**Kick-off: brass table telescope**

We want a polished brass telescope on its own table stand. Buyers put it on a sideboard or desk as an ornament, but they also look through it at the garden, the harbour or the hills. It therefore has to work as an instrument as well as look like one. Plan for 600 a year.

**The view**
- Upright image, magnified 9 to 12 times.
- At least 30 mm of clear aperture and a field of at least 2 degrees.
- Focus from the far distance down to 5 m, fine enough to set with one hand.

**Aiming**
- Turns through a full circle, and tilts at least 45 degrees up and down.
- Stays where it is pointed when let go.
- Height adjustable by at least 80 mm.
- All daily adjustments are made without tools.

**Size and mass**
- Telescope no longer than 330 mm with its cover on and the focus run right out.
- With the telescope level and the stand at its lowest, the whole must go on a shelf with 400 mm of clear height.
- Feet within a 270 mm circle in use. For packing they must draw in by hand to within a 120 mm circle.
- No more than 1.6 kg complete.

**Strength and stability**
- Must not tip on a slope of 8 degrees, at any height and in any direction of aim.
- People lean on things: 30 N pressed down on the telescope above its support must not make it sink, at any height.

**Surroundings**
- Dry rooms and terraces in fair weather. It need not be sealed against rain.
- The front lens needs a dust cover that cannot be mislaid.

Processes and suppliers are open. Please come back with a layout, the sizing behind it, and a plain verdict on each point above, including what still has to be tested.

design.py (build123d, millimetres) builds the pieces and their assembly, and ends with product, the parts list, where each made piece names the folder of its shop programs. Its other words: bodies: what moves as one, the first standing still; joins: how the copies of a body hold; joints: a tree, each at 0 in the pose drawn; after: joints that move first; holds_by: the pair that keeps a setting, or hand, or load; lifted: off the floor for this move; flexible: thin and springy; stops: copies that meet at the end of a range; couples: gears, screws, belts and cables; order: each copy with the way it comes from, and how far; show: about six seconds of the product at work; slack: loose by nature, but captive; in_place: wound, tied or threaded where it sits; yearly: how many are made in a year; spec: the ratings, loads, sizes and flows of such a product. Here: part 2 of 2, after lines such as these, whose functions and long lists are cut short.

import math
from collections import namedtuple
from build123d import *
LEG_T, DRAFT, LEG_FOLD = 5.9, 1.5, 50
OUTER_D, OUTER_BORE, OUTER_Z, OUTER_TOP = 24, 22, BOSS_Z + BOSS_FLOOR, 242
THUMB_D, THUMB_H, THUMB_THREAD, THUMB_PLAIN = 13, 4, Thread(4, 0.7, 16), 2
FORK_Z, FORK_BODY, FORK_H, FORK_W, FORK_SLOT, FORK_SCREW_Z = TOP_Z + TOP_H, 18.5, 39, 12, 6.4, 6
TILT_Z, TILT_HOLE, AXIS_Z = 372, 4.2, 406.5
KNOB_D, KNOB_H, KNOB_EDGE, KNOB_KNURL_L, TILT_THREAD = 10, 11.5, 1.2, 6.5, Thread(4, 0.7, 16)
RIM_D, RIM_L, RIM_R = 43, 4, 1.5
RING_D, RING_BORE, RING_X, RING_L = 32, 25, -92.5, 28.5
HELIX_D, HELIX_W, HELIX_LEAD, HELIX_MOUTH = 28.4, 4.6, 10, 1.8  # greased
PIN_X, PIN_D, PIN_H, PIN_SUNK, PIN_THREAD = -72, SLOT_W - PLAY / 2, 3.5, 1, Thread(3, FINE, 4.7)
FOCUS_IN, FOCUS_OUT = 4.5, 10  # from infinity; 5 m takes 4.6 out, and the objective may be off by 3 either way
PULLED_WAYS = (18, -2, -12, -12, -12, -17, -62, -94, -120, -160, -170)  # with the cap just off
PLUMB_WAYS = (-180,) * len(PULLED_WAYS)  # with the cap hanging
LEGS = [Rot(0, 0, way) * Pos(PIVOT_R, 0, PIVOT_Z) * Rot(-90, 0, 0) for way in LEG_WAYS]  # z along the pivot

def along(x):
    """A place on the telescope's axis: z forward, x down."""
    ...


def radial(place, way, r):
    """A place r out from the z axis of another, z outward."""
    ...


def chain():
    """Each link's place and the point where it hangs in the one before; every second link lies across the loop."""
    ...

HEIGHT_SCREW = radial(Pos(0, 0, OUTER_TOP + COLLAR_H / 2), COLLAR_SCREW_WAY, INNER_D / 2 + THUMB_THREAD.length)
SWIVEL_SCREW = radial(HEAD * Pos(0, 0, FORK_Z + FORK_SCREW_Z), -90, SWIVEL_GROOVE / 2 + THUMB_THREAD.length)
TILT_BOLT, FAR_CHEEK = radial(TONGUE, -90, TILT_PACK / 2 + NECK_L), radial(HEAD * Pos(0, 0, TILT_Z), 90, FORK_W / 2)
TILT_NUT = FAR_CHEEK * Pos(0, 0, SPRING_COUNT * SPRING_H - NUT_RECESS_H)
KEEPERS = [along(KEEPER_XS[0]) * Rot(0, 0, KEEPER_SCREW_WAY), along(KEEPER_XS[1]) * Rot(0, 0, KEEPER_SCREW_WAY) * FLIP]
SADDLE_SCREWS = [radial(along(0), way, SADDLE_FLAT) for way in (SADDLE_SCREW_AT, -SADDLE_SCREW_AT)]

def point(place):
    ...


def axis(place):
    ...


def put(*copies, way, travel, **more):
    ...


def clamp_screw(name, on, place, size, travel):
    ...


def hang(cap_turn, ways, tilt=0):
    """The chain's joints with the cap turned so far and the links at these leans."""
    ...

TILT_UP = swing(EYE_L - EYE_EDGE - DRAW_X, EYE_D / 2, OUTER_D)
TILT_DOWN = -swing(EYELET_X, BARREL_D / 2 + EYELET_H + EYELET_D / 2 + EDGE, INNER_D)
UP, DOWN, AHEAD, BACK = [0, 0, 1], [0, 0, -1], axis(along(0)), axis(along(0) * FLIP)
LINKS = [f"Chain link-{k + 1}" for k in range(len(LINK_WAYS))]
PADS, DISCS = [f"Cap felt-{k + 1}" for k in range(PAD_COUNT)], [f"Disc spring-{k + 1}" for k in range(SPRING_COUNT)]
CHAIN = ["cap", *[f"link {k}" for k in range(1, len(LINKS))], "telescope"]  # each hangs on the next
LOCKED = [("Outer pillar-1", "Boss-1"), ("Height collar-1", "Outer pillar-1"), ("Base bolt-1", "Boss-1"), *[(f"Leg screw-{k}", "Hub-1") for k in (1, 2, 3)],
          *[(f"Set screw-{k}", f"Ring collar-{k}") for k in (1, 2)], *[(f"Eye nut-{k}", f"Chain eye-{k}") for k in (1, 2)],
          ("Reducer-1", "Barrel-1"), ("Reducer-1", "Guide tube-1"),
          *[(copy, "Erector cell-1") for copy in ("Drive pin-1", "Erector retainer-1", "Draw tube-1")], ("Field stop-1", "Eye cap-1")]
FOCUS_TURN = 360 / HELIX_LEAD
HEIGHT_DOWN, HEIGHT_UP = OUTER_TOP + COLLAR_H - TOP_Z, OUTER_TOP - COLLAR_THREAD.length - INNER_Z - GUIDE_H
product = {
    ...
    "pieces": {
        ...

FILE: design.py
        "Base washer": {"bought": "ISO7089 M6", "finish": "brass"},
        "Eye nut": {"bought": "ISO4032 M2", "finish": "brass"},
    },

    "bodies": {
        "stand": ["Hub-1"],
        **{f"leg {k}": [f"Leg-{k}", f"Wave washer-{k}"] for k in (1, 2, 3)},
        "height screw": ["Thumb screw-1"],
        "column": ["Inner pillar-1", "Pillar guide-1", "Top collar-1"],
        "head": ["Fork-1", *DISCS],
        "tilt bolt": ["Tilt bolt-1"],
        "swivel screw": ["Thumb screw-2"],
        "tilt nut": ["Tilt nut-1"],
        "telescope": ["Saddle-1", "Saddle screw-1", "Saddle screw-2", "Nut plate-1", "Tilt washer-1", "Tilt washer-2", "Barrel-1", "Objective cell-1", "Objective-1", "Retainer-1", "Chain eye-2", "Eye nut-2",
                      "Reducer-1", "Guide tube-1", "Ring collar-1", "Ring collar-2", "Ring felt-1", "Ring felt-2", "Set screw-1", "Set screw-2", "End bead-1", "Draw felt-1", LINKS[-1]],
        "ring": ["Focus ring-1"],
        "draw tube": ["Draw tube-1", "Erector cell-1", "Drive pin-1", "Erector lens-1", "Erector lens-2", "Erector spacer-1", "Erector retainer-1",
                      "Field stop-1", "Field lens-1", "Lens ring-1", "Eyepiece lens-1", "Eye cap-1"],
        "cap": ["Cap-1", *PADS, "Chain eye-1", "Eye nut-1"],
        **{f"link {k + 1}": [link] for k, link in enumerate(LINKS[:-1])},
    },
    "joins": [
        *[[copy, "Inner pillar-1", "glue"] for copy in ("Top collar-1", "Pillar guide-1")],  # retaining compound, which spares the lacquer
        *[[*pair, "glue"] for pair in LOCKED],  # thread locker
        *[[f"Tilt washer-{k}", "Saddle-1", "glue"] for k in (1, 2)],
        *[[pad, "Cap-1", "glue"] for pad in PADS],
        [LINKS[-1], "Chain eye-2", "linked"],  # this link swings in its eye like the others
    ],

    "joints": [
        *[{"name": f"fold {k}", "type": "hinge", "on": "stand", "moves": f"leg {k}", "at": point(place), "axis": axis(place), "range": [0, LEG_FOLD],
           "lifted": True, "holds_by": [f"Wave washer-{k}", "Hub-1"]} for k, place in enumerate(LEGS, 1)],
        clamp_screw("height screw", "stand", HEIGHT_SCREW, THUMB_THREAD, 6),
        {"name": "height", "type": "turn-slide", "on": "stand", "moves": "column", "at": [0, 0, OUTER_TOP], "axis": UP, "range": [HEIGHT_DOWN, HEIGHT_UP],
         "after": {"height screw": 180}, "holds_by": ["Thumb screw-1", "Inner pillar-1"]},
        {"name": "swivel", "type": "hinge", "on": "column", "moves": "head", "at": [0, 0, FORK_Z], "axis": UP,
         "after": {"swivel screw": 180}, "holds_by": ["Thumb screw-2", "Top collar-1"]},
        clamp_screw("swivel screw", "head", SWIVEL_SCREW, THUMB_THREAD, 6),
        {"name": "tilt bolt", "type": "slide", "on": "head", "moves": "tilt bolt", "at": point(TILT_BOLT), "axis": axis(TILT_BOLT), "range": [0, TILT_THREAD.pitch],
         "after": {"tilt nut": 360}},
        clamp_screw("tilt nut", "tilt bolt", TILT_NUT, TILT_THREAD, 6),
        {"name": "tilt", "type": "hinge", "on": "head", "moves": "telescope", "at": [0, 0, TILT_Z], "axis": axis(TILT_BOLT), "range": [TILT_DOWN, TILT_UP],
         "after": {"tilt nut": 90}, "holds_by": ["Tilt washer-2", "Fork-1"]},
        {"name": "focus", "type": "hinge", "on": "telescope", "moves": "ring", "at": point(along(RING_X)), "axis": AHEAD, "range": [-FOCUS_IN * FOCUS_TURN, FOCUS_OUT * FOCUS_TURN],
         "holds_by": ["Ring felt-1", "Focus ring-1"]},
        {"name": "draw", "type": "slide", "on": "telescope", "moves": "draw tube", "at": point(along(PIN_X)), "axis": BACK, "range": [-FOCUS_IN, FOCUS_OUT],
         "holds_by": ["Draw felt-1", "Draw tube-1"]},
        # The links swing every way once the cap is off; the cap is a push fit that they only tether
        *[{"name": CHAIN[k], "type": "hinge", "on": CHAIN[k + 1], "moves": CHAIN[k], "at": point(at), "axis": axis(TILT_BOLT), "slack": True,
           "after": {name: turn for name, turn in hang(-270, PLUMB_WAYS).items() if name != CHAIN[k]}}
          for k, (_, at) in reversed(list(enumerate(chain())))],
    ],
    "couples": [{"follows": "draw", "drive": "focus", "ratio": 1 / FOCUS_TURN, "between": ["Drive pin-1", "Focus ring-1"]}],
    "stops": [
        *[{"joint": f"fold {k}", "at": at, "between": [f"Leg-{k}", "Disc-1"]} for k in (1, 2, 3) for at in (0, LEG_FOLD)],
        {"joint": "height.slide", "at": HEIGHT_DOWN, "between": ["Top collar-1", "Height collar-1"]},
        {"joint": "height.slide", "at": HEIGHT_UP, "between": ["Pillar guide-1", "Height collar-1"]},
        {"joint": "tilt bolt", "at": 0, "between": ["Tilt bolt-1", "Tilt washer-1"]},
        {"joint": "tilt bolt", "at": TILT_THREAD.pitch, "between": ["Tilt nut-1", DISCS[-1]]},
        {"joint": "tilt", "at": TILT_DOWN, "between": ["Chain eye-2", "Inner pillar-1"]},
        {"joint": "tilt", "at": TILT_UP, "between": ["Eye cap-1", "Outer pillar-1"]},
        *[{"joint": "draw", "at": at, "between": ["Drive pin-1", "Guide tube-1"]} for at in (-FOCUS_IN, FOCUS_OUT)],
    ],
    "order": [
        {"put": ["Hub-1"]},
        *[step for k, place in enumerate(LEGS, 1) for step in (
            {"group": f"leg {k}", "steps": [{"put": [f"Leg-{k}"]}, put(f"Wave washer-{k}", way=axis(place), travel=3)]}, put(f"@leg {k}", way=DOWN, travel=20))],
        *[put(f"Leg screw-{k}", way=axis(place), travel=16) for k, place in enumerate(LEGS, 1)],
        put("Disc-1", way=UP, travel=10),
        put("Boss-1", way=UP, travel=10),
        put("Base washer-1", way=DOWN, travel=10),
        put("Base bolt-1", way=DOWN, travel=35),
        put("Outer pillar-1", way=UP, travel=25),
        {"group": "column", "steps": [
            {"put": ["Inner pillar-1"]},
            put("Top collar-1", way=UP, travel=12),
            put("Height collar-1", way=DOWN, travel=60),
            put("Pillar guide-1", way=DOWN, travel=12)]},
        put("@column", way=UP, travel=50),
        put("Thumb screw-1", way=axis(HEIGHT_SCREW), travel=10),
        put("Fork-1", way=UP, travel=18),
        put("Thumb screw-2", way=axis(SWIVEL_SCREW), travel=10),
        {"group": "telescope", "steps": [
            {"put": ["Barrel-1"]},
            put("Nut plate-1", way=BACK, travel=35),
            put("Saddle-1", way=DOWN, travel=15),
            *[put(f"Saddle screw-{k}", way=axis(place), travel=12) for k, place in enumerate(SADDLE_SCREWS, 1)],
            *[put(f"Tilt washer-{k}", way=axis(place), travel=5) for k, place in enumerate((TILT_BOLT, TILT_NUT), 1)],
            put("Chain eye-2", way=DOWN, travel=6),
            {"put": ["Eye nut-2"], "path": [[0, 0, 10], [15 * v for v in AHEAD]]},
            {"group": "focuser", "steps": [
                {"put": ["Guide tube-1"]},
                put("Ring collar-1", way=BACK, travel=75),
                put("Set screw-1", way=axis(radial(KEEPERS[0], 0, 0)), travel=7),
                put("Ring felt-1", way=BACK, travel=65),
                {"group": "slider", "steps": [
                    {"put": ["Erector cell-1"]},
                    *[put(copy, way=BACK, travel=18) for copy in ("Erector lens-1", "Erector spacer-1", "Erector lens-2", "Erector retainer-1")],
                    put("Draw tube-1", way=BACK, travel=32)]},
                put("@slider", way=BACK, travel=62),
                put("Drive pin-1", way=DOWN, travel=8),
                put("Focus ring-1", way=BACK, travel=90, lead=HELIX_LEAD, at=point(along(0))),
                put("Ring felt-2", way=BACK, travel=62),
                put("Ring collar-2", way=BACK, travel=62),
                put("Set screw-2", way=axis(radial(KEEPERS[1], 0, 0)), travel=7),
                {"group": "bead", "steps": [{"put": ["End bead-1"]}, {"put": ["Draw felt-1"], "in_place": "wound"}]},
                put("@bead", way=BACK, travel=36),
                {"group": "eyepiece", "steps": [{"put": ["Eye cap-1"]}, *[put(copy, way=AHEAD, travel=18) for copy in ("Eyepiece lens-1", "Lens ring-1", "Field lens-1", "Field stop-1")]]},
                put("@eyepiece", way=BACK, travel=15),
                put("Reducer-1", way=AHEAD, travel=10)]},
            put("@focuser", way=BACK, travel=10),
            {"group": "objective", "steps": [{"put": ["Objective cell-1"]}, put("Objective-1", way=AHEAD, travel=12), put("Retainer-1", way=AHEAD, travel=6)]},
            put("@objective", way=AHEAD, travel=8)]},
        put("@telescope", way=UP, travel=15),
        put("Tilt bolt-1", way=axis(TILT_BOLT), travel=22),
        *[put(disc, way=axis(TILT_NUT), travel=10) for disc in DISCS],
        put("Tilt nut-1", way=axis(TILT_NUT), travel=10),
        {"group": "cap", "steps": [{"put": ["Cap-1"]}, put(*PADS, way=BACK, travel=6), put("Chain eye-1", way=AHEAD, travel=5), put("Eye nut-1", way=BACK, travel=8)]},
        put("@cap", way=AHEAD, travel=10),
        *[{"put": [link], "in_place": "opened"} for link in LINKS],
    ],
    "spec": {"size": [None, None, AXIS_Z + RIM_D / 2], "grams": 1400,
             "work": [{"drive": "focus", "by": "finger", "out": "draw", "travel": FOCUS_IN + FOCUS_OUT, "newtons": 5}],
             "loads": [{"on": "Fork-1", "newtons": 30, "way": DOWN}]},
    "show": [
        {"move": hang(0, PULLED_WAYS), "seconds": 0.5},
        {"move": hang(-270, PLUMB_WAYS), "seconds": 1},
        {"move": {"height screw": 180, "swivel screw": 180, "tilt nut": 90}, "seconds": 0.5},
        {"move": {"height.slide": -50}, "seconds": 1.2},
        {"move": {"swivel": 50, "tilt": 20, **hang(-270, PLUMB_WAYS, tilt=20)}, "seconds": 1.5},
        {"move": {"height screw": 0, "swivel screw": 0, "tilt nut": 0}, "seconds": 0.5},
        {"move": {"focus": 330}, "seconds": 1.5},
    ],
}
